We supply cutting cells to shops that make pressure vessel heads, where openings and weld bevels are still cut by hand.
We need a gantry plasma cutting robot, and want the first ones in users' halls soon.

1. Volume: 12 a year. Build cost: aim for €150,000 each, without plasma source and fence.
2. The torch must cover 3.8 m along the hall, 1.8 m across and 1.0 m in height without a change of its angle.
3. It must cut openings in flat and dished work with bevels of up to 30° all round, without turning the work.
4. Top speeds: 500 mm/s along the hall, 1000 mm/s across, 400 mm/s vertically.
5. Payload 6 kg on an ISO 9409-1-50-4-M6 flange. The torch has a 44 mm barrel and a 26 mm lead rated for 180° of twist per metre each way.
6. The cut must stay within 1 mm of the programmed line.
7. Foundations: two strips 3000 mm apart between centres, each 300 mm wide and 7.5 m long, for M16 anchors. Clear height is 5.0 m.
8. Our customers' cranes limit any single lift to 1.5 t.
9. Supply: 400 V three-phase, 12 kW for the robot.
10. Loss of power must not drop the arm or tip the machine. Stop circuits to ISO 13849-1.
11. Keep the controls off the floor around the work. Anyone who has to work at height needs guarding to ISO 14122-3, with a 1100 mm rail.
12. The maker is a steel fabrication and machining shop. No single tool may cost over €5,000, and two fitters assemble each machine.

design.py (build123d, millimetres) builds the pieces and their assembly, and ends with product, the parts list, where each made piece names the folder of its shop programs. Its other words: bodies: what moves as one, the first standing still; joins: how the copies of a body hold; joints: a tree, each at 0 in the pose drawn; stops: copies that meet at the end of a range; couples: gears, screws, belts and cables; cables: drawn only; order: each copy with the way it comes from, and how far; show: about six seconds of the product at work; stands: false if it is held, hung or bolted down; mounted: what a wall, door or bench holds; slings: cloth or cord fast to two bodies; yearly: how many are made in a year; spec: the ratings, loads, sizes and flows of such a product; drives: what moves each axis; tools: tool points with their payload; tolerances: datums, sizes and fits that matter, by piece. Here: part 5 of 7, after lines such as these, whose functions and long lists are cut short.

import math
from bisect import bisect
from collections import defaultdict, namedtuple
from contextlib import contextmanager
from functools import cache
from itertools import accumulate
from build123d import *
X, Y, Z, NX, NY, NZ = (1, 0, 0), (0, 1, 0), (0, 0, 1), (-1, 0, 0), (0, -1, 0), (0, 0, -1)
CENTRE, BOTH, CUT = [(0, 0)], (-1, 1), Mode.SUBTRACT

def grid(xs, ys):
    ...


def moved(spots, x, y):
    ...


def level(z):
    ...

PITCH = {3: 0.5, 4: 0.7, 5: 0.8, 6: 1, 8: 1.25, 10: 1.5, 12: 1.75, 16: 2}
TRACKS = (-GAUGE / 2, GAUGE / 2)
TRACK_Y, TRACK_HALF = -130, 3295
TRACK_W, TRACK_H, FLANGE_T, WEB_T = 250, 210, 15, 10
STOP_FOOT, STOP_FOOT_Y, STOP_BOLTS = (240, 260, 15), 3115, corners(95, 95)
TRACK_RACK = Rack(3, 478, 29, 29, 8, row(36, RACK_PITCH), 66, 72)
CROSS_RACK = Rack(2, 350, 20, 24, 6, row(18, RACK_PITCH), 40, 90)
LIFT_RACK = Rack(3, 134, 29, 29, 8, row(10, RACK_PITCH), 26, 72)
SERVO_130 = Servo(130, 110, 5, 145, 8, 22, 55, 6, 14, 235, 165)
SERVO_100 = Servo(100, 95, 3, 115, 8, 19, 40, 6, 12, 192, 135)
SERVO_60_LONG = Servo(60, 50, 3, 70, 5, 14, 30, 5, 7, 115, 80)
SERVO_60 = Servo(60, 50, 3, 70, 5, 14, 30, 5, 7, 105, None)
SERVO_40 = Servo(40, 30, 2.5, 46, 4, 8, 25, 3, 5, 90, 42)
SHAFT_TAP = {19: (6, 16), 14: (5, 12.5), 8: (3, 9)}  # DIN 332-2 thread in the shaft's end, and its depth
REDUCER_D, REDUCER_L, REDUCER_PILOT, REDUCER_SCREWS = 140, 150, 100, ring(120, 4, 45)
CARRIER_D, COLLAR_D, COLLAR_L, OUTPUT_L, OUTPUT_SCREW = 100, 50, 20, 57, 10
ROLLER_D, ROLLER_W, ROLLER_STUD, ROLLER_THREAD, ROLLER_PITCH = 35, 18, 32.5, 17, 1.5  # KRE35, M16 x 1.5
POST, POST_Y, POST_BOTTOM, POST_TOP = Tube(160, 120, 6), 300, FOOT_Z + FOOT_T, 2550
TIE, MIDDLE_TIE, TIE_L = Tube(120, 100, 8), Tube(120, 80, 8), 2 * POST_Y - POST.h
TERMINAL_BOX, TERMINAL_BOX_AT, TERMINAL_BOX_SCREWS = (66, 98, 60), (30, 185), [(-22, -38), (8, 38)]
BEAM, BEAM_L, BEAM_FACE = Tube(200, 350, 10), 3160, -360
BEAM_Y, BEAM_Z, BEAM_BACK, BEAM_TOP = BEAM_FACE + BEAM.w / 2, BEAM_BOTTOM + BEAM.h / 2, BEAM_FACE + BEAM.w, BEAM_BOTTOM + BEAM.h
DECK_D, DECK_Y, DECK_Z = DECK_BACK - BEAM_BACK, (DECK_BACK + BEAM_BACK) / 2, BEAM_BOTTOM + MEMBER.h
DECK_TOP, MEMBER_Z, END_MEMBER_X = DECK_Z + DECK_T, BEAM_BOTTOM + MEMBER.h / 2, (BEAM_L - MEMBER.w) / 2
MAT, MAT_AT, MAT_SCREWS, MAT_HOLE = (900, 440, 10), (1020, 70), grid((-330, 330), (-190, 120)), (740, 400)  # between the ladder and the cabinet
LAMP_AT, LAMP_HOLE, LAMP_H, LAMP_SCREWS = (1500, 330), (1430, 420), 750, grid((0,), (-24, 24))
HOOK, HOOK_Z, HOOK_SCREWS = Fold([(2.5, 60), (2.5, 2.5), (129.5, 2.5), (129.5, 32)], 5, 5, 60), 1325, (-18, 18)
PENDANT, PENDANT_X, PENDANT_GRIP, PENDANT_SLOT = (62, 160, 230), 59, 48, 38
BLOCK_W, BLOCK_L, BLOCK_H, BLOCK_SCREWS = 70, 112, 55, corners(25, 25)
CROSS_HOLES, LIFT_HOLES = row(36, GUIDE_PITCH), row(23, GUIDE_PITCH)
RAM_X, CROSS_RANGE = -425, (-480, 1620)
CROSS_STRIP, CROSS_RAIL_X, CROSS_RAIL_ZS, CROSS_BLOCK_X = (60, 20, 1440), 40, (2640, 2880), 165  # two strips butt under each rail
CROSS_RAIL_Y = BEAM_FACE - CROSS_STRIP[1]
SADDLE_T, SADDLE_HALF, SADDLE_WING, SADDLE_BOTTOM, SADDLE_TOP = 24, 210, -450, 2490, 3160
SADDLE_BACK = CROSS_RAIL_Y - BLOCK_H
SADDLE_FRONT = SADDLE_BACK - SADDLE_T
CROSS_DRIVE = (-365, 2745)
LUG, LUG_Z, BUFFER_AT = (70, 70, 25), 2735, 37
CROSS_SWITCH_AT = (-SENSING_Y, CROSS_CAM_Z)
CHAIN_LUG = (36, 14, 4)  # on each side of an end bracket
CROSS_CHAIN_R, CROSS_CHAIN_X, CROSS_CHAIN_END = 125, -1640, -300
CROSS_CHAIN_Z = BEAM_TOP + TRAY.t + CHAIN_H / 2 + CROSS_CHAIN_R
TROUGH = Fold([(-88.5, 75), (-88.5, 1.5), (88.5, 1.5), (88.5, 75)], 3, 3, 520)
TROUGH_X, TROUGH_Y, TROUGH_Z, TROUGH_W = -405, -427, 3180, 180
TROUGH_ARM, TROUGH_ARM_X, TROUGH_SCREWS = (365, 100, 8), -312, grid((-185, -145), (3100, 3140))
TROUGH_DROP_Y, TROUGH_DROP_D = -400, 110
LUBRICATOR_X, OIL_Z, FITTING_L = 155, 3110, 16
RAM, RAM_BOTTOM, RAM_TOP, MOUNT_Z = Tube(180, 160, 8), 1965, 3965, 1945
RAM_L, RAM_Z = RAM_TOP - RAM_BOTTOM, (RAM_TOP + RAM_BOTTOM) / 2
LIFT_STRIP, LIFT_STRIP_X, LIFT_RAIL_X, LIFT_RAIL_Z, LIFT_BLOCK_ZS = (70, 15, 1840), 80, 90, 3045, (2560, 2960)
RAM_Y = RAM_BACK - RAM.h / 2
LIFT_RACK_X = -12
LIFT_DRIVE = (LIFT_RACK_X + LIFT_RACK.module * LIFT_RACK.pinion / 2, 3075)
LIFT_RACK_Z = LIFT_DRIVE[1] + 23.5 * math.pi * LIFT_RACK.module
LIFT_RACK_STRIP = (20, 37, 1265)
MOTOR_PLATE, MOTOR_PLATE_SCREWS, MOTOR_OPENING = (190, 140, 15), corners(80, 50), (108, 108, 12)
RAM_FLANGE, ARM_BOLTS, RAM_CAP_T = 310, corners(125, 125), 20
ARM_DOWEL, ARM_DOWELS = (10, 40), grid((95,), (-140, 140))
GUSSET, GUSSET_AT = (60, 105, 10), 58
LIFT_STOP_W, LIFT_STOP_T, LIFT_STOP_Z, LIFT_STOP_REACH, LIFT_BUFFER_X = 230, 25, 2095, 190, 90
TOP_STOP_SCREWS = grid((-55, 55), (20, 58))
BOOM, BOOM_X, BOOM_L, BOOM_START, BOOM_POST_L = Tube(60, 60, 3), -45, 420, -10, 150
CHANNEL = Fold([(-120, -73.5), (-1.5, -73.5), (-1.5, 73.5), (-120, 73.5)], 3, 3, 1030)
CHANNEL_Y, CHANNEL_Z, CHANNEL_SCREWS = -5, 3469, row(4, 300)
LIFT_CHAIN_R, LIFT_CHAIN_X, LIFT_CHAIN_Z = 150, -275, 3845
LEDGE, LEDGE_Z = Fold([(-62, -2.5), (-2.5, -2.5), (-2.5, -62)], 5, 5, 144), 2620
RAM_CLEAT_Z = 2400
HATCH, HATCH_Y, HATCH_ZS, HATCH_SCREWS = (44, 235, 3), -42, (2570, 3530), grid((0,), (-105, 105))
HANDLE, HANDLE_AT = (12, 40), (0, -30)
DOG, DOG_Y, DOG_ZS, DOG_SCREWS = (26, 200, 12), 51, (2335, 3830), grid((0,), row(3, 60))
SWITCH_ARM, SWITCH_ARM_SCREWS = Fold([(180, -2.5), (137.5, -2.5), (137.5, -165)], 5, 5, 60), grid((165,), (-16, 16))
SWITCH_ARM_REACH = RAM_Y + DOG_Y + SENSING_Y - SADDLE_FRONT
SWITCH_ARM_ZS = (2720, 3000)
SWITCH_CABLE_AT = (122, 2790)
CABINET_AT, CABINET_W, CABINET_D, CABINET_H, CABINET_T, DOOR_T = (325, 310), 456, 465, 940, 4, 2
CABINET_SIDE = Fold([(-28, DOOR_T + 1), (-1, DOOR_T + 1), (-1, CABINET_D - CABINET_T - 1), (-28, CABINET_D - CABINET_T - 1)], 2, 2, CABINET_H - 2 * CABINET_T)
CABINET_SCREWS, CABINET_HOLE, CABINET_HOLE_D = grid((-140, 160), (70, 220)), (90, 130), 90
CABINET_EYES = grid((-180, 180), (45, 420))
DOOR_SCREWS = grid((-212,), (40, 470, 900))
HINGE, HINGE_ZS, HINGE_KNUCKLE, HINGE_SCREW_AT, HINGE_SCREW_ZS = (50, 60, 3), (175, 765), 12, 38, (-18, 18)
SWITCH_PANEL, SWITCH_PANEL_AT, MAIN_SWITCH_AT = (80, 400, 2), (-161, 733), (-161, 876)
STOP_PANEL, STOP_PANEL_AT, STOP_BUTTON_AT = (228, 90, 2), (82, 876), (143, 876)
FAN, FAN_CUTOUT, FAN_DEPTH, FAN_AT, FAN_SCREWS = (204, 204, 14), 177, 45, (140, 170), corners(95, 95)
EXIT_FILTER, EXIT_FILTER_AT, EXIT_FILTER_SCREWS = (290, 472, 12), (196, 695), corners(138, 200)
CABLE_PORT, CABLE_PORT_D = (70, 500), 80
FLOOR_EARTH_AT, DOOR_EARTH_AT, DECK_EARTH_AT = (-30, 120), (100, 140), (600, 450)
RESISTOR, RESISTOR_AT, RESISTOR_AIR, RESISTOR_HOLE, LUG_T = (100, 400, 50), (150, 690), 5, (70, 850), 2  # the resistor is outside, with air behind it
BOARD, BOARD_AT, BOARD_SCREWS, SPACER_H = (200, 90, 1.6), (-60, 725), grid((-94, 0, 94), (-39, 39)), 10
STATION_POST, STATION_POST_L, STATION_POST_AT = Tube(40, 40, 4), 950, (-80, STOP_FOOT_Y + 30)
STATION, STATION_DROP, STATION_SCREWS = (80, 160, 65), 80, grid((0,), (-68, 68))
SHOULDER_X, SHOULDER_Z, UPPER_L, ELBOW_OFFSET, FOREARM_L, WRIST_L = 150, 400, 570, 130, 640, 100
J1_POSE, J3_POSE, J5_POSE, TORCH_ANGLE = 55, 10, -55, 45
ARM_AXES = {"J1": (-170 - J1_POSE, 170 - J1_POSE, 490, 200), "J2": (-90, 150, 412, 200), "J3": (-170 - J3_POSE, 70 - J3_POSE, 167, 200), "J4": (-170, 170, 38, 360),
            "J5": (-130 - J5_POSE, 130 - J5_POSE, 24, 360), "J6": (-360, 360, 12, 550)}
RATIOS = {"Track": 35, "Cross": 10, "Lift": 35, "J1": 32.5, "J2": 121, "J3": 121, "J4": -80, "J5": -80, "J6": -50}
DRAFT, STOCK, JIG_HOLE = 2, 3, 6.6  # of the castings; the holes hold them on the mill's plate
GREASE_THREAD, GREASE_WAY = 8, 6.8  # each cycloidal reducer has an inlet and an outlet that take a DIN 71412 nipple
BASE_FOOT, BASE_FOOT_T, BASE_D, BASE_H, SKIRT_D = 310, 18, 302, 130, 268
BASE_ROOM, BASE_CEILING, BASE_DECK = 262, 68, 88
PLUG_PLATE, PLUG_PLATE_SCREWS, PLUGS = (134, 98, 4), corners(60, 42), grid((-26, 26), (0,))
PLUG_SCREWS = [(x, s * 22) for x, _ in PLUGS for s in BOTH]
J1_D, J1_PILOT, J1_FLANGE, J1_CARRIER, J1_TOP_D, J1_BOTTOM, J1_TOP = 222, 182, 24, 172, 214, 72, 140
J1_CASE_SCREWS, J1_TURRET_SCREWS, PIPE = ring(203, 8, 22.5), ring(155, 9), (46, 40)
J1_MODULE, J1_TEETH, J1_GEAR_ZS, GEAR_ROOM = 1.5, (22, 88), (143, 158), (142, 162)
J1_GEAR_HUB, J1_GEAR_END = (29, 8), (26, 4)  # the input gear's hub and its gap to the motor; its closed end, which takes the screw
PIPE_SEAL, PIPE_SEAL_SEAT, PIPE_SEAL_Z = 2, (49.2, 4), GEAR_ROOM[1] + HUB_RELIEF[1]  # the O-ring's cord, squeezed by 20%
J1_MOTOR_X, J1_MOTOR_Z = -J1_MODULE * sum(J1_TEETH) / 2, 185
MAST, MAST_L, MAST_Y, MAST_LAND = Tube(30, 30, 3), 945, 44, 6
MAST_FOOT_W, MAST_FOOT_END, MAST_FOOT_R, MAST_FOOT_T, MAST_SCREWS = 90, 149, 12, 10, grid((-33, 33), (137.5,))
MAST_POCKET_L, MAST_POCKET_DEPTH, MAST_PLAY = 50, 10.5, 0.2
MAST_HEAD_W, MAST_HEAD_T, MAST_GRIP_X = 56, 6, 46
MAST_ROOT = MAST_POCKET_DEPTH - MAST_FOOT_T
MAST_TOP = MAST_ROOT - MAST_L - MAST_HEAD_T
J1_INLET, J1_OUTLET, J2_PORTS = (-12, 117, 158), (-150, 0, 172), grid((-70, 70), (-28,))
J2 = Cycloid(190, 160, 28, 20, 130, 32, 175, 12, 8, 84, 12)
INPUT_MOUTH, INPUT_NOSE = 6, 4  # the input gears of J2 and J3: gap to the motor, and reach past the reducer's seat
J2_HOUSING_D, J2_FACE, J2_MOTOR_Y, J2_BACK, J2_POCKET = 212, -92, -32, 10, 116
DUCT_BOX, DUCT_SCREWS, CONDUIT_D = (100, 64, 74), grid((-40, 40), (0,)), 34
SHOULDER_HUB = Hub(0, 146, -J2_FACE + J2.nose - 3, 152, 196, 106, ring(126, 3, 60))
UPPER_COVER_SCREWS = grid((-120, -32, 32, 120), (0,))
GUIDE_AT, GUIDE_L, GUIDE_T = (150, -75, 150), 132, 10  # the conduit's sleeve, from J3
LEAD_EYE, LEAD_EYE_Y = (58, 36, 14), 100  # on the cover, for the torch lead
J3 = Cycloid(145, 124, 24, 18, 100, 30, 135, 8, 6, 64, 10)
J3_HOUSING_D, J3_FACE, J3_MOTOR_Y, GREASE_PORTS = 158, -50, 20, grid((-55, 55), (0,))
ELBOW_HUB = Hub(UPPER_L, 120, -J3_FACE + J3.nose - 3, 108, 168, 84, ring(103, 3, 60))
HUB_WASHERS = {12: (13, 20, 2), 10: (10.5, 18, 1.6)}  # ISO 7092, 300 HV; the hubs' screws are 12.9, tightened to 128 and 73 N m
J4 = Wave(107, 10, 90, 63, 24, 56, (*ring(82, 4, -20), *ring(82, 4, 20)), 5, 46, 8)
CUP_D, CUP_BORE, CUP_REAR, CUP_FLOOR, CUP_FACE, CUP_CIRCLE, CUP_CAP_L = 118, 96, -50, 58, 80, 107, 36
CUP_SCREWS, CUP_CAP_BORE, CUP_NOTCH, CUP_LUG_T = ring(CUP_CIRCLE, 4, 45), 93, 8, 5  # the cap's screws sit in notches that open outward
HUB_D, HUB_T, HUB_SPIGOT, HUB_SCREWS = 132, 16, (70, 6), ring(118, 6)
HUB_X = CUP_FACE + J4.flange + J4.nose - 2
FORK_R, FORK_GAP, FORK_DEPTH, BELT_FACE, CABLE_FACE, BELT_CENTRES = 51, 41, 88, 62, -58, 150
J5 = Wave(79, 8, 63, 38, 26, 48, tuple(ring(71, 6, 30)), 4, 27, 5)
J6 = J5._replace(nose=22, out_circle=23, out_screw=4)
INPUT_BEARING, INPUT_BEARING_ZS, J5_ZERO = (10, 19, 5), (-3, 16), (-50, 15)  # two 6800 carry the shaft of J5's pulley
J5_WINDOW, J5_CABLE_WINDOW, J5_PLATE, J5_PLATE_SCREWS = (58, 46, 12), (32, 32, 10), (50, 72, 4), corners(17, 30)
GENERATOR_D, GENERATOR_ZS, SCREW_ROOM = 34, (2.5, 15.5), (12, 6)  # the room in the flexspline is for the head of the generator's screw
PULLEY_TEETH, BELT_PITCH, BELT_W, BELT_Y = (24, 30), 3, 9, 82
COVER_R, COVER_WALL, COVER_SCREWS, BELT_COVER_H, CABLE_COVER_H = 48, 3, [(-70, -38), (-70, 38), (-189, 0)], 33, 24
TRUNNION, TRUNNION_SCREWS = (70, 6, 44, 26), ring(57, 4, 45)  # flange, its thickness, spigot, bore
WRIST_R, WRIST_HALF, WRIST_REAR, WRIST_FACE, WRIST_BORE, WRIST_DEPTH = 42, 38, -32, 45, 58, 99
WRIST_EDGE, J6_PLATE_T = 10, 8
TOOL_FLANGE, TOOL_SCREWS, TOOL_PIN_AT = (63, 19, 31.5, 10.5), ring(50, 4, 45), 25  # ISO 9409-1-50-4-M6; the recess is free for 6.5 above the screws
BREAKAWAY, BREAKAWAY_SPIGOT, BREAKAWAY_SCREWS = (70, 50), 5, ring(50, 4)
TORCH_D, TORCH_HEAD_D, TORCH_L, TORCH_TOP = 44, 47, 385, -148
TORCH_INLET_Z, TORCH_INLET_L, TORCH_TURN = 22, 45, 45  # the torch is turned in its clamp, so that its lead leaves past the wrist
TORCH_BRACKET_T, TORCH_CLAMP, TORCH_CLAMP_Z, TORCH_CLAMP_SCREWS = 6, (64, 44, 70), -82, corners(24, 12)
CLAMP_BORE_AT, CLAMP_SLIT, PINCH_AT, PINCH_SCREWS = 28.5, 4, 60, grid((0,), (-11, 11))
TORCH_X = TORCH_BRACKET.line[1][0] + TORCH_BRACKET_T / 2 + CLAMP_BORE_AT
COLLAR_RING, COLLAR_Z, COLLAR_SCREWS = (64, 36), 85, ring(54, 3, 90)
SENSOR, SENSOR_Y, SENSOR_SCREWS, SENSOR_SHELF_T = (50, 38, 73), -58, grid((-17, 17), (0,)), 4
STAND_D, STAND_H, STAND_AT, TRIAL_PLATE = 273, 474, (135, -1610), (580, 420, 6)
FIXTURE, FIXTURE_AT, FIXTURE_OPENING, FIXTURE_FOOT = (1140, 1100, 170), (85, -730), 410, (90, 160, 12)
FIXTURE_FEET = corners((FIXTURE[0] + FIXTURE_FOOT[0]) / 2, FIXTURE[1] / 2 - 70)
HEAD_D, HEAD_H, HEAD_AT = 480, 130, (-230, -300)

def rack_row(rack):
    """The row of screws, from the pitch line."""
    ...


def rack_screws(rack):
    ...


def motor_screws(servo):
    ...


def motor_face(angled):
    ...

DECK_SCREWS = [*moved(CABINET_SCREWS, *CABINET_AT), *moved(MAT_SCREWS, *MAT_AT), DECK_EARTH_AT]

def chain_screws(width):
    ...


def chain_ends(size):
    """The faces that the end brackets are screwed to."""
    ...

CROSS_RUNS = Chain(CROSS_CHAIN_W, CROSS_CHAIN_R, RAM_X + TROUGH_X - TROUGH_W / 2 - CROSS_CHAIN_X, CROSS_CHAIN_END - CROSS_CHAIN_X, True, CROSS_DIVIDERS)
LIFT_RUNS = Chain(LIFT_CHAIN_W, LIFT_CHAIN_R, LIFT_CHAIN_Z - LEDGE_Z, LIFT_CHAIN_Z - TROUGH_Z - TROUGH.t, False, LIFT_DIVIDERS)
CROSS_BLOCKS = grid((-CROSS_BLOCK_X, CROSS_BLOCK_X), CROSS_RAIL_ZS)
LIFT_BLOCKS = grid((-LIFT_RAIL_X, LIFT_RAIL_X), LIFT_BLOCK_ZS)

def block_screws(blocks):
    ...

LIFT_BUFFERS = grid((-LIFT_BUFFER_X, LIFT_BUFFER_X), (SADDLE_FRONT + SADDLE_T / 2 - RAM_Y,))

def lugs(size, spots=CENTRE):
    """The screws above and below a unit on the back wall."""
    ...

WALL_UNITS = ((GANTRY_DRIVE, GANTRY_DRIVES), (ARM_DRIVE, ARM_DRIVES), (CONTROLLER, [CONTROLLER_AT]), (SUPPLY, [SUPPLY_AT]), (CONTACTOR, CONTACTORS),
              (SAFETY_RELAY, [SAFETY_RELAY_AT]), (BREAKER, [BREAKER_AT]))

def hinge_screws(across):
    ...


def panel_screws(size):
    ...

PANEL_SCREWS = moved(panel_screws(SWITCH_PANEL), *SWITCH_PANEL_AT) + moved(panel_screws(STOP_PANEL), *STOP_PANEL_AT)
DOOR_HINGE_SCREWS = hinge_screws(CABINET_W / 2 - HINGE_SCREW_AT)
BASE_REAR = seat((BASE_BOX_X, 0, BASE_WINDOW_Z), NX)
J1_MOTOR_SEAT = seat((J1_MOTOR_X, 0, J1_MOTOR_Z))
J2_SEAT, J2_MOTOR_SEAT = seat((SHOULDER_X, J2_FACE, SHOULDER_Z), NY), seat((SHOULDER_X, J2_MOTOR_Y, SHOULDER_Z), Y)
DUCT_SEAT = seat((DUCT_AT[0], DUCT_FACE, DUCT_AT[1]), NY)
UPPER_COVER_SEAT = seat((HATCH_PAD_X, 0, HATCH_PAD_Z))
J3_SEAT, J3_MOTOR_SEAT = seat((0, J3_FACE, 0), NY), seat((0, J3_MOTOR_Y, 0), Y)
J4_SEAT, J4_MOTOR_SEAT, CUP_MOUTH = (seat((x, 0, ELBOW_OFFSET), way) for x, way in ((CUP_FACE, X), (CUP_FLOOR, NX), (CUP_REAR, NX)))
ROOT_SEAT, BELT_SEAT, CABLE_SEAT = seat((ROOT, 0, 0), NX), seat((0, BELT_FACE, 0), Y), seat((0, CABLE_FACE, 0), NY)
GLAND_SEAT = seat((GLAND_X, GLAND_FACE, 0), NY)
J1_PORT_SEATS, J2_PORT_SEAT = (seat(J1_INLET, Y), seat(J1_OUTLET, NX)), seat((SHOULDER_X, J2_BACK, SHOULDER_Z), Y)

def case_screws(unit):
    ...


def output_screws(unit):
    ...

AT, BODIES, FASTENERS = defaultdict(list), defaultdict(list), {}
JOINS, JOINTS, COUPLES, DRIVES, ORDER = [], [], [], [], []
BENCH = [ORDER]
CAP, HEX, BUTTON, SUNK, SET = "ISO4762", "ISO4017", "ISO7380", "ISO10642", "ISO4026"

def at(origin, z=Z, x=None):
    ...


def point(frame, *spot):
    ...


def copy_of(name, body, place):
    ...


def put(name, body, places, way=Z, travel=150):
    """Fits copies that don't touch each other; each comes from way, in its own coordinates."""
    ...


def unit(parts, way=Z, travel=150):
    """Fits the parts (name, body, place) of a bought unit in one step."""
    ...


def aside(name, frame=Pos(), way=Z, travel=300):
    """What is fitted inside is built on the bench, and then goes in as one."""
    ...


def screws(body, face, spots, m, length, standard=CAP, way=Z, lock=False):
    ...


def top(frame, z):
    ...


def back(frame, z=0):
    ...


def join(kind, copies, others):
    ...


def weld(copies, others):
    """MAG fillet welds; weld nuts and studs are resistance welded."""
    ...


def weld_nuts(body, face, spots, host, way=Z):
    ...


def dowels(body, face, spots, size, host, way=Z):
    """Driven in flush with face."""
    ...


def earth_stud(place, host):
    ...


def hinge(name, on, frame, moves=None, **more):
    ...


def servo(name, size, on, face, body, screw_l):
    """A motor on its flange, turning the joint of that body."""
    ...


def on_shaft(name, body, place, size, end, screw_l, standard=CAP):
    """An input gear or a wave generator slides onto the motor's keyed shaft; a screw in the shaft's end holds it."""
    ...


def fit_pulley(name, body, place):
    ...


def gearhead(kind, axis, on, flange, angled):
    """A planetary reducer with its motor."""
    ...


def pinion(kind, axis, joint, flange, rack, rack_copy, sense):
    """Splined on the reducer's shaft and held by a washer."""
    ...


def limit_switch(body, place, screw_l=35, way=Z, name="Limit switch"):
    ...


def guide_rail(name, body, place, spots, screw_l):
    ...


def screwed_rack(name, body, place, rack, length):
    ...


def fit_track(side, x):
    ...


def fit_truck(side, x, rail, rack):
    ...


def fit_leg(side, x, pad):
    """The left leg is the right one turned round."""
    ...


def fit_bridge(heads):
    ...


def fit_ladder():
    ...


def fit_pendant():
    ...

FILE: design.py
def fit_cabinet():
    door, right, outside = CABINET * at((0, 0, 0), NY), CABINET * at((CABINET_W / 2, 0, 0), X), back(WALL * Pos(*RESISTOR_AT), -CABINET_T)
    behind = lambda spots: [(x, -z) for x, z in spots]
    with aside("cabinet"):
        floor = put("Cabinet floor", "gantry", [CABINET])
        sides = put("Cabinet right side", "gantry", [CABINET * Pos(CABINET_W / 2, 0, CABINET_H / 2)], X)
        sides += put("Cabinet left side", "gantry", [CABINET * Pos(-CABINET_W / 2, 0, CABINET_H / 2) * Rot(0, 180, 0)], X)
        roof = put("Cabinet roof", "gantry", [top(CABINET, CABINET_H - CABINET_T)])
        rear = put("Cabinet back", "gantry", [WALL], NZ)
        weld(sides, floor + roof)
        weld(rear, floor + sides + roof)
        weld_nuts("gantry", back(door, -DOOR_T - CABINET_SIDE.t), behind(DOOR_SCREWS), sides[1:], way=[(0, 0, 10), (60, 0, 0), (0, 0, -100)])
        weld_nuts("gantry", back(right, -CABINET_SIDE.t), behind(hinge_screws(HINGE_SCREW_AT)), sides[:1], way=[(0, 0, 60), (-100, 0, 0)])
        earth_stud(CABINET * Pos(*FLOOR_EARTH_AT, CABINET_T), floor)
        put("Eye bolt M8", "gantry", [CABINET * Pos(*spot, CABINET_H) for spot in CABINET_EYES], Z, 30)
        put("Nut M8", "gantry", [back(CABINET * Pos(*spot), CABINET_H - CABINET_T) for spot in CABINET_EYES], Z, 20)
        join("press", put("Port entry", "gantry", [PORT], Z, 20), sides[1:])
        put("Fan", "gantry", [FAN_SEAT], Z, 100)
        screws("gantry", back(FAN_SEAT, -CABINET_SIDE.t), FAN_SCREWS, 4, 12, BUTTON, [(0, 0, 100), (-300, 0, 0)])
        put("Exit filter", "gantry", [back(right * Pos(*EXIT_FILTER_AT), -CABINET_SIDE.t)], [(0, 30, 0), (0, 0, 80), (-400, 0, 0)])
        screws("gantry", right * Pos(*EXIT_FILTER_AT), EXIT_FILTER_SCREWS, 4, 12, BUTTON)
        for name, (size, spots) in zip(("Gantry servo amplifier", "Arm servo amplifier", "Motion controller", "Power supply", "Main contactor", "Safety relay", "Circuit breaker"), WALL_UNITS):
            put(name, "gantry", [WALL * Pos(*spot) for spot in spots], Z, CABINET_D)
            screws("gantry", top(WALL, LUG_T), lugs(size, spots), 4, 6)
        put("Braking resistor", "gantry", [outside], Z, 50)
        screws("gantry", top(outside, LUG_T), lugs(RESISTOR), 4, 6)
        join("press", put("Lead bush", "gantry", [back(WALL * Pos(*RESISTOR_HOLE), -CABINET_T)], Z, 20), rear)
        board = WALL * Pos(*BOARD_AT)
        put("Board spacer", "gantry", [board * Pos(*spot) for spot in BOARD_SCREWS], Z, 20)
        put("Brake board", "gantry", [top(board, SPACER_H)], Z, CABINET_D)
        screws("gantry", top(board, SPACER_H + BOARD[2]), BOARD_SCREWS, 3, 6)
    screws("gantry", top(CABINET, CABINET_T), CABINET_SCREWS, 6, 16)
    screws("gantry", Pos(0, 0, DECK_TOP), [DECK_EARTH_AT], 6, 12, BUTTON)
    put("Safety mat", "gantry", [Pos(*MAT_AT, DECK_TOP)], Z, 300)
    screws("gantry", Pos(*MAT_AT, DECK_TOP + 4), MAT_SCREWS, 6, 16)
    put("Nut M6", "gantry", [at((*spot, DECK_Z), NZ) for spot in DECK_SCREWS], Z, 200)
    join("press", put("Floor entry", "gantry", [CABINET * Pos(*CABINET_HOLE, CABINET_T)], Z, 12), floor)
    join("press", put("Lead bush", "gantry", [Pos(*spot, DECK_TOP) for spot in (LAMP_HOLE, MAT_HOLE)], Z, 20), ["Deck-1"])
    with aside("cabinet door", way=[(0, -90, 0), (0, 0, 1000)]):
        leaf = put("Cabinet door", "gantry", [door])
        weld_nuts("gantry", back(door, -DOOR_T), behind(PANEL_SCREWS + DOOR_HINGE_SCREWS), leaf)
        earth_stud(back(door * Pos(*DOOR_EARTH_AT), -DOOR_T), leaf)
        for name, size, middle, control, spot in (("Switch panel", SWITCH_PANEL, SWITCH_PANEL_AT, "Main switch", MAIN_SWITCH_AT), ("Stop panel", STOP_PANEL, STOP_PANEL_AT, "Emergency stop button", STOP_BUTTON_AT)):
            put(name, "gantry", [door * Pos(*middle)])
            screws("gantry", door * Pos(*middle, size[2]), panel_screws(size), 5, 8, BUTTON)
            put(control, "gantry", [door * Pos(*spot, size[2])])
            put(f"{control} contacts", "gantry", [door * Pos(*spot, -DOOR_T)], NZ)
    put("Door hinge", "gantry", [CABINET * Pos(CABINET_W / 2, 0, z) for z in HINGE_ZS], X, 80)
    screws("gantry", top(door, HINGE[2]), DOOR_HINGE_SCREWS, 5, 10, BUTTON)
    screws("gantry", top(right, HINGE[2]), hinge_screws(HINGE_SCREW_AT), 5, 10, BUTTON)
    screws("gantry", door, DOOR_SCREWS, 5, 8, BUTTON)
    lamp = Pos(*LAMP_AT, DECK_TOP)
    unit([("Signal tower", "gantry", lamp), ("Signal lens", "gantry", lamp)])
    screws("gantry", top(lamp, 5), LAMP_SCREWS, 5, 16)
    put("Terminal box", "gantry", [TERMINAL_BOX_SEAT], NX, 200)
    screws("gantry", top(TERMINAL_BOX_SEAT, 10), TERMINAL_BOX_SCREWS, 5, 16, way=[(0, 0, 75), (-200, 0, 0)])


def fit_ram():
    flank = lambda y, z: RAM_AXIS * at((RAM.w / 2, y, z), X)
    rear = lambda x, rise, z, along=X: RAM_AXIS * at((x, RAM.h / 2 + rise, z), Y, along)
    ram = put("Ram", "ram", [top(RAM_AXIS, RAM_Z)])
    flange = put("Ram flange", "ram", [top(RAM_AXIS, MOUNT_Z)], NZ)
    weld(ram, flange)
    sides = [RAM_AXIS * Rot(0, 0, 90 * k) * Pos((RAM.h if k % 2 else RAM.w) / 2, 0, RAM_BOTTOM) for k in range(4)]
    weld(put("Ram gusset", "ram", [side * at((0, s * GUSSET_AT, 0), NY) for side in sides for s in BOTH], X), ram + flange)
    weld(put("Bottom stop", "ram", [top(RAM_AXIS, LIFT_STOP_Z)], Y), ram)
    weld(put("Lift rack strip", "ram", [rear(LIFT_RACK_X + rack_row(LIFT_RACK), 0, LIFT_RACK_Z)]), ram)
    weld(put("Lift strip", "ram", [rear(s * LIFT_STRIP_X, 0, LIFT_RAIL_Z, (s, 0, 0)) for s in BOTH]), ram)
    weld(put("Chain ledge", "ram", [RAM_AXIS * at((-RAM.w / 2, CHANNEL_Y, LEDGE_Z), NY)], NX), ram)
    weld(put("Torch lead clamp", "ram", [RAM_CLEAT], Z, 60), ram)
    cap, boom_z = put("Ram cap", "ram", [top(RAM_AXIS, RAM_TOP)]), RAM_TOP + RAM_CAP_T + BOOM.h / 2
    boom = put("Boom", "ram", [RAM_AXIS * at((BOOM_X, BOOM_START - BOOM_L / 2, boom_z), NY)], Y)
    weld(cap, ram + boom)
    weld(put("Boom post", "ram", [RAM_AXIS * Pos(BOOM_X, BOOM_START - BOOM_L + BOOM.w / 2, boom_z + (BOOM.h + BOOM_POST_L) / 2)]), boom)
    for s in BOTH:
        guide_rail("Lift rail", "ram", rear(s * LIFT_RAIL_X, LIFT_STRIP[1], LIFT_RAIL_Z, Z), LIFT_HOLES, 30)
    rack = screwed_rack("Lift rack", "ram", rear(LIFT_RACK_X, LIFT_RACK_STRIP[1], LIFT_RACK_Z, Z), LIFT_RACK, 30)
    put("Buffer", "ram", [RAM_AXIS * Pos(*spot, LIFT_STOP_Z + LIFT_STOP_T) for spot in LIFT_BUFFERS], Z, 30)
    for name, size, y, zs, spots, screw in (("Ram hatch", HATCH, HATCH_Y, HATCH_ZS, HATCH_SCREWS, (5, 10, BUTTON)), ("Ram dog", DOG, DOG_Y, DOG_ZS, DOG_SCREWS, (6, 20, SUNK))):
        for z in zs:
            put(name, "ram", [flank(y, z)])
            screws("ram", top(flank(y, z), size[2]), spots, *screw)
    put("Hatch handle", "ram", [flank(HATCH_Y, z) * Pos(*HANDLE_AT, HATCH[2]) for z in HATCH_ZS], Z, 30)
    channel = RAM_AXIS * Pos(-RAM.w / 2, CHANNEL_Y, CHANNEL_Z)
    put("Chain channel", "ram", [channel], NX)
    screws("ram", channel * at((-CHANNEL.t, 0, 0), NX), grid((0,), CHANNEL_SCREWS), 6, 10, BUTTON)
    for z in LIFT_BLOCK_ZS:
        put("Lift guide block", "carriage", [rear(s * LIFT_RAIL_X, LIFT_STRIP[1], z, Z) for s in BOTH], X, RAM_TOP + BLOCK_L - z)
    return rack


def fit_drive(kind, flange, turn, rack, rack_copy, sense):
    """Motor, reducer and pinion go into the saddle together on their plate."""
    axis, plate = kind.lower(), back(flange * Rot(0, 0, turn), MOTOR_PLATE[2])
    with aside(f"{axis} drive", flange, NZ):
        motor = gearhead(kind, axis, "carriage", flange, angled=False)
        put(f"{kind} motor plate", "carriage", [plate], NZ)
        screws("carriage", top(flange, MOTOR_PLATE[2]), REDUCER_SCREWS, 10, 30)
        pinion(kind, axis, axis, flange, rack, rack_copy, sense)
    screws("carriage", top(plate, MOTOR_PLATE[2]), MOTOR_PLATE_SCREWS, 10, 35)
    return motor


def fit_carriage(cross_rack):
    front, gap = top(SADDLE, SADDLE_T), BLOCK_L - BEAM_L / 2
    for x in (RAM_X + CROSS_BLOCK_X, RAM_X - CROSS_BLOCK_X):
        put("Cross guide block", "carriage", [at((x, CROSS_RAIL_Y, z), NY) for z in CROSS_RAIL_ZS], [(gap - x, 0, 0), (0, 0, 150)])
    with aside("carriage and ram", way=NY, travel=500):
        lift_rack = fit_ram()
        with aside("saddle", way=Y):
            saddle = put("Saddle", "carriage", [SADDLE])
            weld(put("Striker", "carriage", [at((RAM_X + x, SADDLE_BACK, LUG_Z), NX, Z) for x in (SADDLE_WING + LUG[2] / 2, SADDLE_HALF - LUG[2] / 2)], Y), saddle)
            limit_switch("carriage", SADDLE * at((*CROSS_SWITCH_AT, 0), NZ, Y))
            join("press", put("Lead bush", "carriage", [front * Pos(*SWITCH_CABLE_AT), back(SADDLE * Pos(*SWITCH_CABLE_AT))], Z, 20), saddle)
            put("Oil fitting", "carriage", OIL_OUTLETS, Z, 20)
        screws("carriage", SADDLE * at((0, 0, 0), NZ, NX), block_screws(LIFT_BLOCKS), 8, 35)
        motor = fit_drive("Lift", LIFT_FLANGE, 0, LIFT_RACK, lift_rack, -1)
        DRIVES.append({"joint": "lift", "by": motor, "rated": 5000, "peak": 15000, "speed": 400, "brake": True})
        stop = top(RAM_AXIS, RAM_TOP + RAM_CAP_T)
        put("Top stop", "ram", [stop])
        screws("ram", top(stop, LIFT_STOP_T), TOP_STOP_SCREWS, 16, 45)
        put("Buffer", "ram", [back(stop * Pos(*spot)) for spot in LIFT_BUFFERS], Z, 30)
    for s in BOTH:
        screws("carriage", front, block_screws([spot for spot in CROSS_BLOCKS if s * spot[0] > 0]), 8, 35, way=[(0, 0, 40), (s * 30, 0, 0), (0, 0, 400)])
    motor = fit_drive("Cross", CROSS_FLANGE, 90, CROSS_RACK, cross_rack, -1)
    DRIVES.append({"joint": "cross", "by": motor, "rated": 1500, "peak": 4500, "speed": 1000, "brake": True})
    for name, z in zip(("lower", "upper"), SWITCH_ARM_ZS):
        arm = Pos(RAM_X, SADDLE_FRONT, z)
        with aside(f"{name} switch arm", way=X):
            put("Switch arm", "carriage", [arm])
            limit_switch("carriage", arm * at((SWITCH_ARM.line[1][0] - SWITCH_ARM.t / 2, SWITCH_ARM_REACH, 0), NX, NZ), 30)
        screws("carriage", top(front, SWITCH_ARM.t), moved(SWITCH_ARM_SCREWS, 0, z), 6, 16)
    with aside("trough", way=NX, travel=400):
        trough = put("Chain trough", "carriage", [at((RAM_X + TROUGH_X, TROUGH_Y, TROUGH_Z), NY)])
        weld(put("Trough end", "carriage", [at((RAM_X + TROUGH_X, TROUGH_Y + s * TROUGH.length / 2, TROUGH_Z), (0, s, 0), (-s, 0, 0)) for s in BOTH]), trough)
        weld(put("Trough arm", "carriage", [front], NY), trough)
        for k, (chain, runs) in enumerate(((CROSS_CHAIN, CROSS_RUNS), (LIFT_CHAIN, LIFT_RUNS))):
            weld_nuts("carriage", back(chain * Location(chain_ends(runs)[k]), -TROUGH.t), chain_screws(runs.width), trough)
    screws("carriage", top(front, TROUGH_ARM[2]), TROUGH_SCREWS, 8, 25)
    join("press", put("Drop bush", "carriage", [Pos(RAM_X + TROUGH_X, TROUGH_DROP_Y, TROUGH_Z + TROUGH.t)], Z, 20), trough)
    put("Lubricator", "carriage", [SADDLE * at((LUBRICATOR_X, SADDLE_TOP, SADDLE_T / 2), Y)], Z, 30)
    for name, x, end in (("Left bellows", -BEAM_L / 2, "Beam end-1"), ("Right bellows", RAM_X + SADDLE_HALF, "Beam end-2")):
        join("glue", put(name, "gantry", [Pos(x, 0, 0)], NY, 100), [end, *saddle])
    put("Cross chain", "gantry", [CROSS_CHAIN], [(0, 8, 0), (-1400, 0, 0)])
    put("Lift chain", "carriage", [LIFT_CHAIN], [(0, -20, 0), (-700, 0, 0), (0, -400, 0)])
    for chain, runs, bodies in ((CROSS_CHAIN, CROSS_RUNS, ("carriage", "gantry")), (LIFT_CHAIN, LIFT_RUNS, ("ram", "carriage"))):
        for body, end in zip(bodies, chain_ends(runs)):
            screws(body, chain * Location(end.offset(CHAIN_LUG[2])), chain_screws(runs.width), 5, 10 if body == "ram" else 12, BUTTON)


def arm_axis(name, on, moves, frame, motor):
    low, high, rated, speed = ARM_AXES[name]
    hinge(name, on, frame, moves, range=[low, high])
    DRIVES.append({"joint": name, "by": motor, "rated": rated, "peak": round(2.5 * rated), "speed": speed, "brake": True})


def geared(name, joint, follower, driver):
    COUPLES.append({"follows": name, "drive": joint, "ratio": RATIOS[joint], "between": [follower, driver], "unit": True})


def fit_j1():
    _, carrier, wheel = unit([("J1 reducer case", "ram", BASE), ("J1 reducer carrier", "turret", TURRET), ("J1 centre gear", "J1 centre gear", TURRET * Rot(0, 0, -90))])
    # The reducers' flanges and motors get liquid gasket
    seal = put("Pipe seal", "turret", [top(TURRET, PIPE_SEAL_Z + PIPE_SEAL_SEAT[1] - PIPE_SEAL / 2)], Z, 20)
    join("press", seal, put("Turret", "turret", [TURRET]))
    screws("turret", TURRET * at((0, 0, J1_BOTTOM), NZ), J1_TURRET_SCREWS, 8, 80)
    for port in J1_PORT_SEATS:
        screws("turret", TURRET * Location(port), CENTRE, GREASE_THREAD, 10, SET)
    screws("turret", TURRET * Location(J2_PORT_SEAT), J2_PORTS, GREASE_THREAD, 10, BUTTON)
    put("Arm base", "ram", [BASE], NZ)
    screws("ram", back(BASE, BASE_CEILING), J1_CASE_SCREWS, 10, 40)
    face = TURRET * J1_MOTOR_FACE
    with aside("J1 motor", face, NZ):
        motor = unit([("Shoulder servo stator", "turret", face), ("Shoulder servo rotor", "J1 motor", face)])
        gear_ = on_shaft("J1 input gear", "J1 motor", face, SERVO_100, SERVO_100.shaft_l + J1_GEAR_END[1], 16, SUNK)
    screws("turret", back(face, -SERVO_100.flange), motor_screws(SERVO_100), 8, 25)
    arm_axis("J1", "ram", "turret", TURRET, motor)
    hinge("J1 centre gear", "turret", TURRET)
    hinge("J1 motor", "turret", TURRET * Location(J1_MOTOR_SEAT))
    geared("J1 centre gear", "J1", wheel, carrier)
    COUPLES.append({"follows": "J1 motor", "drive": "J1 centre gear", "ratio": -J1_TEETH[1] / J1_TEETH[0], "between": [gear_, wheel]})
    plate = BASE * Location(BASE_REAR)
    put("Plug plate", "ram", [plate])
    screws("ram", top(plate, PLUG_PLATE[2]), PLUG_PLATE_SCREWS, 5, 12, BUTTON)
    for name, spot in zip(("Arm connector", "Arm signal connector"), PLUGS):
        put(name, "ram", [plate * Pos(*spot, PLUG_PLATE[2])], Z, 40)
    screws("ram", top(plate, PLUG_PLATE[2] + 4), PLUG_SCREWS, 4, 8)
    join("press", put("Harness grip", "turret", [PIPE_GRIP], Z, 30), [carrier])


def fit_mast():
    with aside("harness mast", BASE, NZ, 50):
        foot = put("Mast foot", "ram", [BASE * at((0, 0, MAST_POCKET_DEPTH), NZ, NX)])
        mast = put("Harness mast", "ram", [BASE * Pos(0, MAST_Y, MAST_ROOT - MAST_L / 2)], NZ)
        head = put("Mast head", "ram", [top(BASE, MAST_TOP)], NZ)
        weld(mast, foot + head)
        join("press", put("Harness grip", "ram", MAST_GRIPS, Z, 30), head)
    screws("ram", BASE * at((0, 0, MAST_ROOT), NZ, NX), MAST_SCREWS, 6, 20, SUNK, lock=True)


def fit_cycloid(name, unit_, housing, seat_, hub, motor_name, size, face, lengths):
    """The reducer's case goes on the housing, and then the motor, with the input gear screwed to its shaft; the output will carry the upper arm's hub."""
    body, (m, _), reach = f"{name} motor", SHAFT_TAP[size.shaft], (seat_.position - face.position).length
    _, output = unit([(f"{name} reducer case", housing, seat_), (f"{name} reducer output", "upper arm", UPPER_ARM * Pos(hub.x, 0, hub.inner + 3 - unit_.nose))], Z, 100)
    screws(housing, top(seat_, unit_.flange), case_screws(unit_), unit_.screw, lengths[0])
    with aside(body, face, NZ):
        motor = unit([(f"{motor_name} stator", housing, face), (f"{motor_name} rotor", body, face)])
        shaft = on_shaft(f"{name} reducer input gear", body, face, size, reach + INPUT_NOSE - m, lengths[2])
    screws(housing, back(face, -size.flange), motor_screws(size), size.screw, lengths[1])
    hinge(body, housing, face)
    geared(f"{name} motor", name, shaft, output)
    return motor


def fit_hub(hub, unit_):
    """Hardened washers spread the screws' preload on the aluminium."""
    m, spots, floor = unit_.out_screw, output_screws(unit_), UPPER_ARM * Pos(hub.x, 0, hub.floor)
    put(f"Washer M{m}", "upper arm", [floor * Pos(*spot) for spot in spots], Z, hub.outer - hub.floor + 5)
    screws("upper arm", top(floor, HUB_WASHERS[m][2]), spots, m, 45)


def fit_upper_arm():
    motor = fit_cycloid("J2", J2, "turret", TURRET * Location(J2_SEAT), SHOULDER_HUB, "Shoulder servo", SERVO_100, TURRET * J2_MOTOR_FACE, (35, 25, 30))
    arm_axis("J2", "turret", "upper arm", TURRET * at((SHOULDER_X, 0, SHOULDER_Z), Y), motor)
    duct = TURRET * Location(DUCT_SEAT)
    put("Duct box", "turret", [duct])
    screws("turret", top(duct, 12), DUCT_SCREWS, 5, 20)
    put("Upper arm", "upper arm", [UPPER_ARM])
    fit_hub(SHOULDER_HUB, J2)
    for name, place, spots in (("Shoulder cap", top(UPPER_ARM, SHOULDER_HUB.outer), SHOULDER_HUB.screws), ("Upper arm cover", UPPER_ARM * Location(UPPER_COVER_SEAT), UPPER_COVER_SCREWS)):
        put(name, "upper arm", [place])
        screws("upper arm", top(place, 5), spots, 4, 12, BUTTON)


def fit_j5_reducer(place, out_place):
    """A strain wave reducer with an input shaft on two bearings."""
    on, moves, body = "forearm", "wrist", "J5 input"
    rings = [(f"J5 input bearing {which} ring", carrier, top(place, z)) for z, seated in zip(INPUT_BEARING_ZS, (on, moves)) for which, carrier in (("outer", seated), ("inner", body))]
    _, output, generator, *_ = unit([("J5 reducer case", on, place), ("J5 reducer output", moves, out_place), ("J5 wave generator", body, place), *rings], NZ, 80)
    geared(body, "J5", generator, output)


def fit_wrist():
    belt_side, cable_side = FOREARM_AXIS * Location(BELT_SEAT), FOREARM_AXIS * Location(CABLE_SEAT)
    with aside("wrist", FOREARM_AXIS, X):
        wrist, place = put("Wrist", "wrist", [WRIST]), WRIST * at((0, -WRIST_HALF, 0), Y)
        outer, _ = unit([("Wrist bearing outer ring", "wrist", place), ("Wrist bearing inner ring", "forearm", place)], NZ, 30)
        join("press", [outer], wrist)
    face = at((0, BELT_FACE + J5.flange, 0), NY)
    fit_j5_reducer(FOREARM_AXIS * face, WRIST * face)
    screws("forearm", top(belt_side, J5.flange), J5.spots, J5.screw, 16)
    screws("wrist", WRIST * at((0, WRIST_BORE / 2 + 1, 0), NY), output_screws(J5), J5.out_screw, 16)
    put("Trunnion", "forearm", [cable_side], Z, 50)
    screws("forearm", top(cable_side, TRUNNION[1]), TRUNNION_SCREWS, 4, 12)
    plate, rise = belt_side * Pos(-BELT_CENTRES, 0), BELT_Y - BELT_FACE
    with aside("J5 motor", plate):
        put("J5 motor plate", "forearm", [plate])
        motor = servo("Wrist servo", SERVO_40, "forearm", plate * Rot(0, 0, 90), "J5 motor", 10)
        small = fit_pulley("Motor pulley", "J5 motor", top(plate, rise) * Rot(0, 0, 90))
    screws("forearm", top(plate, J5_PLATE[2]), J5_PLATE_SCREWS, 4, 12)
    large = fit_pulley("Reducer pulley", "J5 input", top(belt_side, rise))
    belt = copy_of("Toothed belt", "forearm", top(belt_side, rise))
    BENCH[-1].append({"put": [belt], "in_place": "wound"})  # an endless belt, laid over the pulleys with the motor slid in
    hinge("J5 input", "forearm", belt_side)
    COUPLES.append({"follows": "J5 motor", "drive": "J5 input", "between": small + large, "belt": belt})
    arm_axis("J5", "forearm", "wrist", FOREARM_AXIS * at((0, 0, 0), Y), motor)
    plate = WRIST * at((WRIST_FACE, 0, 0), X)
    place = top(plate, J6_PLATE_T)
    with aside("J6 motor", plate):
        put("J6 motor plate", "wrist", [plate])
        motor = servo("Wrist servo", SERVO_40, "wrist", top(plate, -3) * Rot(0, 0, 90), "J6 motor", 10)
        generator = on_shaft("J6 wave generator", "J6 motor", place * Rot(0, 0, 90), SERVO_40, GENERATOR_ZS[1], 6)
    _, output = unit([("J6 reducer case", "wrist", place), ("J6 reducer output", "flange", place)], Z, 60)
    geared("J6 motor", "J6", generator, output)
    screws("wrist", top(place, J6.flange), J6.spots, J6.screw, 25)
    put("Tool flange", "flange", [top(TOOL, -TOOL_FLANGE[1])], Z, 30)
    screws("flange", top(TOOL, -TOOL_FLANGE[3]), output_screws(J6), J6.out_screw, 16)
    arm_axis("J6", "wrist", "flange", TOOL, motor)
    # The J6 motor's socket lies on the J5 axis, and is plugged through the trunnion before the covers go on
    for name, place in (("Belt cover", belt_side), ("Cable cover", cable_side)):
        put(name, "forearm", [place], Z, 50)
        screws("forearm", top(place, 5), COVER_SCREWS, 4, 12)

def fit_forearm():
    with aside("elbow", UPPER_ARM, NZ):
        put("Elbow", "elbow", [ELBOW])
        motor = fit_cycloid("J3", J3, "elbow", ELBOW * Location(J3_SEAT), ELBOW_HUB, "Elbow servo", SERVO_60_LONG, ELBOW * J3_MOTOR_FACE, (30, 16, 50))
        arm_axis("J3", "upper arm", "elbow", ELBOW * at((0, 0, 0), Y), motor)
        screws("elbow", ELBOW * Location(J3_MOTOR_SEAT.offset(STOCK)), GREASE_PORTS, GREASE_THREAD, 10, BUTTON)
        place = ELBOW * Location(J4_SEAT)
        hub = top(place, HUB_X - CUP_FACE)
        with aside("forearm", place):
            _, output = unit([("J4 reducer case", "elbow", place), ("J4 reducer output", "forearm", place)], Z, 80)
            put("Forearm hub", "forearm", [hub], Z, 30)
            screws("forearm", top(hub, HUB_T + HUB_SPIGOT[1]), output_screws(J4), J4.out_screw, 30)
            forearm = put("Forearm", "forearm", [FOREARM_AXIS], X, 60)
            join("press", put("Forearm bush", "forearm", [FOREARM_AXIS * Location(GLAND_SEAT)], Z, 20), forearm)
            screws("forearm", back(hub), HUB_SCREWS, 5, 25)
        face = top(place, CUP_FLOOR - CUP_FACE)
        screws("elbow", back(face), J4.spots, J4.screw, 30)
        with aside("J4 motor", face, NZ):
            motor = unit([("Forearm servo stator", "elbow", face), ("Forearm servo rotor", "J4 motor", face)])
            generator = on_shaft("J4 wave generator", "J4 motor", place, SERVO_60, GENERATOR_ZS[1], 16)
        screws("elbow", back(face, -SERVO_60.flange), motor_screws(SERVO_60), SERVO_60.screw, 16)
        hinge("J4 motor", "elbow", face)
        geared("J4 motor", "J4", generator, output)
        arm_axis("J4", "elbow", "forearm", place, motor)
        mouth = ELBOW * Location(CUP_MOUTH)
        put("Elbow cap", "elbow", [mouth], Z, 50)
        screws("elbow", top(mouth, CUP_LUG_T), CUP_SCREWS, 4, 12)
        fit_wrist()
    hub = UPPER_ARM * Pos(UPPER_L, 0)
    fit_hub(ELBOW_HUB, J3)
    put("Conduit guide", "upper arm", [top(hub, ELBOW_HUB.outer)], Z, 80)
    screws("upper arm", top(hub, ELBOW_HUB.outer + GUIDE_T), ELBOW_HUB.screws, 4, 16, BUTTON)


def fit_torch():
    put("Torch breakaway", "flange", [TOOL], Z, 30)
    screws("flange", top(TOOL, 10), TOOL_SCREWS, 6, 25)
    axis = TORCH * Pos(TORCH_X, 0, 0)
    with aside("torch holder", TOOL, travel=80):
        put("Torch bracket", "flange", [TORCH * at((0, 0, 0), NY)])
        clamp = put("Torch clamp", "flange", [top(axis, TORCH_CLAMP_Z)], X, 60)
        screws("flange", axis * at((-CLAMP_BORE_AT - TORCH_BRACKET_T, 0, TORCH_CLAMP_Z), NX), TORCH_CLAMP_SCREWS, 6, 16)
    screws("flange", top(TOOL, BREAKAWAY[1] + TORCH_BRACKET_T), BREAKAWAY_SCREWS, 6, 16)
    join("clamp", clamp, put("Plasma torch", "flange", [TORCH_HEAD], NZ, TORCH_L))
    screws("flange", axis * at((PINCH_AT - CLAMP_BORE_AT, TORCH_CLAMP[0] / 2, TORCH_CLAMP_Z), Y), PINCH_SCREWS, 6, 50)
    collar = top(axis, COLLAR_Z)
    shelf = top(collar, COLLAR_RING[1])
    put("Sensor collar", "flange", [collar], Z, 170)
    screws("flange", collar * at((-COLLAR_RING[0] / 2, 0, COLLAR_RING[1] / 2), NX), CENTRE, 6, 10, SET)
    put("Sensor shelf", "flange", [shelf], Z, 130)
    screws("flange", top(shelf, SENSOR_SHELF_T), COLLAR_SCREWS, 4, 12)
    put("Range sensor", "flange", [shelf * Pos(0, SENSOR_Y)], NY, 60)
    put("Sensor hood", "flange", [shelf * Pos(0, SENSOR_Y, SENSOR_SHELF_T)], Z, 60)
    screws("flange", shelf * Pos(0, SENSOR_Y, SENSOR_SHELF_T + COLLAR_RING[1]), SENSOR_SCREWS, 4, 45)
    put("Torch shield", "flange", [top(axis, TORCH_TOP)], Z, 30)
    put("Lead stop ring", "upper arm", [back(EYE)], Z, 20)


CABINET, PENDANT_AT = Pos(*CABINET_AT, DECK_TOP), Pos(TRACKS[1] + POST.w / 2 + PENDANT_X, -POST_Y, HOOK_Z + HOOK.t)
WALL, PORT = CABINET * at((0, CABINET_D - CABINET_T, 0), NY), CABINET * at((-CABINET_W / 2, *CABLE_PORT), NX)
FAN_SEAT, TERMINAL_BOX_SEAT = CABINET * at((-CABINET_W / 2, *FAN_AT), NX), Pos(TRACKS[1], 0, POST_BOTTOM + TIE.h) * Pos(*TERMINAL_BOX_AT)
SIDES = dict(zip(("left", "right"), TRACKS))
STATION_SEAT = at((TRACKS[0] - STATION_POST_AT[0], TRACK_Y - STATION_POST_AT[1] - STATION_POST.h / 2, TRACK_H + STOP_FOOT[2] + STATION_POST_L - STATION_DROP), NY)
SADDLE, RAM_AXIS = at((RAM_X, SADDLE_BACK, 0), NY), Pos(RAM_X, RAM_Y, 0)
CROSS_FLANGE, LIFT_FLANGE = SADDLE * at((*CROSS_DRIVE, SADDLE_T + MOTOR_PLATE[2]), NZ, NX), SADDLE * Pos(*LIFT_DRIVE, -MOTOR_PLATE[2])
RAM_CLEAT = RAM_AXIS * at((-RAM.w / 2, CHANNEL_Y, RAM_CLEAT_Z), NX, NY)
OIL_OUTLETS = [SADDLE * at((LUBRICATOR_X, OIL_Z, z), way) for z, way in ((SADDLE_T, Z), (0, NZ))]
CROSS_CHAIN, LIFT_CHAIN = at((CROSS_CHAIN_X, BEAM_Y, CROSS_CHAIN_Z), NY), at((RAM_X + LIFT_CHAIN_X, RAM_Y + CHANNEL_Y, LIFT_CHAIN_Z), NY, NZ)
BASE = top(RAM_AXIS, MOUNT_Z) * Rot(180, 0, 0)
TURRET = BASE * Rot(0, 0, J1_POSE)
MAST_GRIPS, PIPE_GRIP = [BASE * at((s * MAST_GRIP_X, 0, MAST_TOP), NZ, (s, 0, 0)) for s in BOTH], back(TURRET, J1_BOTTOM)
UPPER_ARM = TURRET * at((SHOULDER_X, 0, SHOULDER_Z), NY, Z)
ELBOW = TURRET * Pos(SHOULDER_X, 0, SHOULDER_Z + UPPER_L) * Rot(0, J3_POSE, 0)
FOREARM_AXIS = ELBOW * Pos(FOREARM_L, 0, ELBOW_OFFSET)
WRIST = FOREARM_AXIS * Rot(0, J5_POSE, 0)
TOOL = WRIST * at((WRIST_L, 0, 0), X)
TORCH = WRIST * Pos(WRIST_L + BREAKAWAY[1], 0, 0) * Rot(0, TORCH_ANGLE, 0)
TORCH_HEAD, EYE = TORCH * Pos(TORCH_X, 0, TORCH_TOP) * Rot(0, 0, TORCH_TURN), UPPER_ARM * Location(UPPER_COVER_SEAT) * Pos(0, LEAD_EYE_Y)
J1_MOTOR_FACE, J2_MOTOR_FACE, J3_MOTOR_FACE = at((J1_MOTOR_X, 0, J1_MOTOR_Z), NZ, NX), at((SHOULDER_X, J2_MOTOR_Y, SHOULDER_Z), NY, NX), at((0, J3_MOTOR_Y, 0), NY, Z)

laid = {side: fit_track(side, x) for side, x in SIDES.items()}
truck_pads = {side: fit_truck(side, x, *laid[side]) for side, x in SIDES.items()}
cross_rack = fit_bridge([head for side, x in SIDES.items() for head in fit_leg(side, x, truck_pads[side])])
fit_ladder()
fit_cabinet()
fit_pendant()
fit_carriage(cross_rack)
dowels("ram", top(RAM_AXIS, RAM_BOTTOM), ARM_DOWELS, ARM_DOWEL, ["Ram flange-1"], NZ)
with aside("arm", way=NZ, travel=MAST_L + 100):
    fit_j1()
    fit_upper_arm()
    fit_forearm()
    fit_mast()
for x, y in ARM_BOLTS:
    screws("ram", top(BASE, BASE_FOOT_T), [(x, y)], 16, 35, HEX, [(0, 0, 45), (x, y, 0)])
fit_torch()
with aside("work frame", way=Y, travel=2500):
    work_frame = put("Work frame", "tracks", [Pos(*FIXTURE_AT)])
    weld(put("Frame foot", "tracks", [Pos(*spot) for spot in moved(FIXTURE_FEET, *FIXTURE_AT)], NZ, 30), work_frame)
pipe_stand = put("Pipe stand", "tracks", [Pos(*STAND_AT)], NY, 500)
join("rests", put("Dished head", "tracks", [Pos(*HEAD_AT, FIXTURE[2])]), work_frame)
join("rests", put("Trial plate", "tracks", [Pos(*STAND_AT, STAND_H)], NY, 500), pipe_stand)

# ---------------------------------------------------------------- Product

STEEL, SHEET, IRON, CAST_ALUMINIUM, ALUMINIUM = "mild steel S235", "steel DC01", "cast iron", "aluminium A356", "aluminium 6061-T6"
CREAM, ORANGE, BLACK, GREY, SLATE, PEARL = "#e2d8c3 paint", "#ee9020 paint", "#17191c paint", "#9aa0a2 paint", "#33383d paint", "#d5d6d0 paint"
DARK, RUBBER = "#1b1d20 plastic", "black rubber"


def made(material, finish, *names):
    return {name: {"folder": name.lower().replace(" ", "_"), "material": material, "finish": finish} for name in names}


def bought(what, material, finish, parts):
    """parts: name to grams, or to (grams, threads)."""
    parts = {name: part if isinstance(part, tuple) else (part, []) for name, part in parts.items()}
    return {name: {"bought": what, "material": material, "finish": finish, "grams": grams, **({"threads": threads} if threads else {})} for name, (grams, threads) in parts.items()}


def threads(face, spots, m, depth, male=False, pitch=None):
    return [{"male": male, "d": m, "pitch": pitch or PITCH[m], "from": point(Location(face), *spot), "to": point(Location(face), *spot, -depth)} for spot in spots]


def gearhead_parts(kind, angled, grams):
    taps = threads(level(0), REDUCER_SCREWS, 10, 20) + threads(motor_face(angled).reverse(), motor_screws(SERVO_130), 8, 20)
    what = f"{'right-angle ' * angled}planetary reducer size 140, {RATIOS[kind]}:1, 660 N m, splined shaft"
    return bought(what, "steel", SLATE, {f"{kind} reducer housing": (grams[0], taps), f"{kind} reducer output": (grams[1], threads(level(OUTPUT_L), CENTRE, OUTPUT_SCREW, 22)), f"{kind} reducer sun gear": grams[2]})


def servo_parts(name, rating, grams, end_tapped=None):
    taps = threads(level(end_tapped.shaft_l), CENTRE, *SHAFT_TAP[end_tapped.shaft]) if end_tapped else []
    return bought(f"AC servo motor {rating}, with shaft seal and multi-turn absolute encoder", "steel", "#15171a paint", {f"{name} stator": round(0.8 * grams), f"{name} rotor": (round(0.2 * grams), taps)})


def cycloid_parts(name, unit_, size, grams):
    return bought(f"cycloidal reducer {size}, {RATIOS[name]}:1, with main bearings and seals", "steel", "steel",
                  {f"{name} reducer case": grams[0], f"{name} reducer output": (grams[1], threads(level(unit_.nose), output_screws(unit_), unit_.out_screw, 21)), f"{name} reducer input gear": grams[2]})


def wave_parts(name, unit_, size, grams, taps=(), shafted=False):
    rings = {f"{name} input bearing inner ring": 2, f"{name} input bearing outer ring": 3} if shafted else {}
    return bought(f"strain wave reducer size {size}, {-RATIOS[name]}:1, with crossed roller bearing" + " and an input shaft on two ball bearings" * shafted, "steel", "steel",
                  {f"{name} reducer case": (grams[0], taps), f"{name} reducer output": (grams[1], threads(level(unit_.flange + unit_.nose), output_screws(unit_), unit_.out_screw, 13)),
                   f"{name} wave generator": grams[2], **rings})


PIECES = {
    **made(STEEL, BLACK, "Track foot", "Track web", "Track flange", "Track rib", "Rack bar", "Limit cam", "Rail clip", "Saddle", "Striker", "Lift motor plate", "Bottom stop", "Top stop", "Switch arm", "Ram dog",
           "Drive bracket", "Pendant hook", "Roller block", "Rail hook"),
    **made(STEEL, ORANGE, "Stop foot", "Stop post", "Stop plate", "Stop gusset", "Guard side post", "Guard back post", "Guard side rail", "Guard back rail", "Side knee rail", "Back knee rail", "Stile", "Rung", "Hoop",
           "Cage strap", "Ladder standoff", "Ladder foot", "Chain tray", "Chain trough", "Trough end", "Trough arm", "Chain channel", "Boom", "Boom post", "Back toe board", "Side toe board", "Station post",
           "Gap rail", "Gap knee rail", "Gap toe board"),
    **made(STEEL, CREAM, "Truck inner side", "Truck outer side", "Truck top", "Truck slope", "Truck nose", "Truck bulkhead", "Rear bulkhead", "Axle cap", "Leg foot", "Post", "Pendant post", "Leg tie", "Middle tie", "Corbel", "Knee brace",
           "Leg head", "Beam pad", "Beam", "Beam end", "Cross strip", "Cross rack strip", "Stop lug", "End member", "Cross member", "Front joist", "Rear joist", "Deck", "Ram", "Ram flange", "Ram gusset", "Ram cap",
           "Lift strip", "Lift rack strip", "Chain ledge", "Ram hatch", "Truck drive side", "Drive cover", "Hook lug"),
    "Beam limit cam": made(STEEL, CREAM, "Limit cam")["Limit cam"],
    "Cross motor plate": made(STEEL, BLACK, "Lift motor plate")["Lift motor plate"],
    **made(STEEL, SLATE, "Truck pad", "Leg packing"),
    **made(STEEL, GREY, "Pendant shelf", "Cabinet floor", "Cabinet roof", "Cabinet back"),
    **made(SHEET, GREY, "Cabinet right side", "Cabinet left side", "Cabinet door"),
    **made(SHEET, SLATE, "Switch panel", "Stop panel"),
    **made(SHEET, "steel", "Cap shim"),
    **made("alloy steel 42CrMo4", "steel", "Wheel"),
    **made("steel C45", "blackened steel", "Axle", "Pinion washer", "Tool flange", "Trunnion"),
    **made(IRON, PEARL, "Arm base", "Turret"),
    **made(CAST_ALUMINIUM, PEARL, "Upper arm", "Elbow", "Forearm"),
    **made(ALUMINIUM, PEARL, "Wrist", "Forearm hub", "J6 motor plate"),
    **made(STEEL, PEARL, "Plug plate", "J5 motor plate", "Mast foot", "Harness mast", "Mast head"),
    **made("PA12", PEARL, "Duct box", "Shoulder cap", "Upper arm cover", "Conduit guide", "Elbow cap", "Belt cover", "Cable cover"),
    **made(STEEL, BLACK, "Torch bracket", "Sensor shelf"),
    **made(ALUMINIUM, "#1d1f22 anodised aluminium", "Torch clamp", "Sensor hood"),
    **made(ALUMINIUM, "aluminium", "Sensor collar"),
    **made("FR4", "green", "Brake board"),
    **FASTENERS,
    **bought("light rail 22 kg/m, top and flanks of the head machined to 0.05", "steel", "blackened steel", {"Running rail": 132000}),
    **bought("rack and pinion set, module 3, 66 teeth, hardened and ground", "steel", "blackened steel",
             {"Track rack": (26000, threads(level(TRACK_RACK.width), rack_screws(TRACK_RACK), 8, TRACK_RACK.width)), "Track pinion": 6900}),
    **bought("rack and pinion set, module 2, 40 teeth, 2200 long, hardened and ground", "steel", "blackened steel", {"Cross rack": 7300, "Cross pinion": 1100}),
    **bought("rack and pinion set, module 3, 26 teeth, 1263 long, hardened and ground", "steel", "blackened steel", {"Lift rack": 7200, "Lift pinion": 1050}),
    **bought("profile rail size 35, 2860 long", "steel", "steel", {"Cross rail": 18000}),
    **bought("profile rail size 35, 1820 long", "steel", "blackened steel", {"Lift rail": 11500}),
    **bought("guide block for profile rail size 35, with wipers and lubrication packs", "steel", "blackened steel",
             {name: (1450, threads(level(BLOCK_H), BLOCK_SCREWS, 8, 13)) for name in ("Cross guide block", "Lift guide block")}),
    **bought("spherical roller bearing 22208, sealed, 40 x 80 x 23", "steel", "steel", {"Wheel bearing inner ring": 200, "Wheel bearing outer ring": 330}),
    **bought("ball bearing 6808-2RS, 40 x 52 x 7", "steel", "steel", {"Wrist bearing inner ring": 12, "Wrist bearing outer ring": 21}),
    **bought("eccentric cam follower KRE35, sealed", "steel", "steel", {"Roller stud": (105, threads(level(ROLLER_STUD), CENTRE, 16, ROLLER_THREAD, True, ROLLER_PITCH)), "Roller ring": 70}),
    "Roller nut": {"bought": "ISO4035 M16x1.5", "finish": "zinc steel"},
    **gearhead_parts("Track", True, (17500, 4000, 700)),
    **gearhead_parts("Cross", False, (10500, 2700, 600)),
    **gearhead_parts("Lift", False, (12500, 2900, 600)),
    **servo_parts("Gantry servo", "2 kW 400 V, 6.4 N m, 3000 rpm (4500 at most), 24 V brake 12 N m", 9000),
    **servo_parts("Shoulder servo", "1.5 kW 400 V, 4.8 N m, 5000 rpm, 24 V brake 8 N m", 5600, SERVO_100),
    **servo_parts("Elbow servo", "600 W 400 V, 1.9 N m, 5000 rpm, 24 V brake 2.5 N m", 1900, SERVO_60_LONG),
    **servo_parts("Forearm servo", "200 W 400 V, 0.64 N m, 6000 rpm, 24 V brake 1.3 N m", 1300, SERVO_60),
    **servo_parts("Wrist servo", "100 W 400 V, 0.32 N m, 6000 rpm, 24 V brake 0.32 N m", 600, SERVO_40),
    **bought(f"hollow cycloidal reducer 50C, {RATIOS['J1']}:1, with centre gear, main bearings and seals", "steel", "steel",
             {"J1 reducer case": (3600, threads(level(BASE_DECK + J1_FLANGE), J1_CASE_SCREWS, 10, J1_FLANGE)), "J1 reducer carrier": 11000, "J1 centre gear": 1700}),
    **bought("input gear for the 50C, module 1.5, 22 teeth", "steel", "steel", {"J1 input gear": 140}),
    **cycloid_parts("J2", J2, "40E", (3400, 5700, 220)),
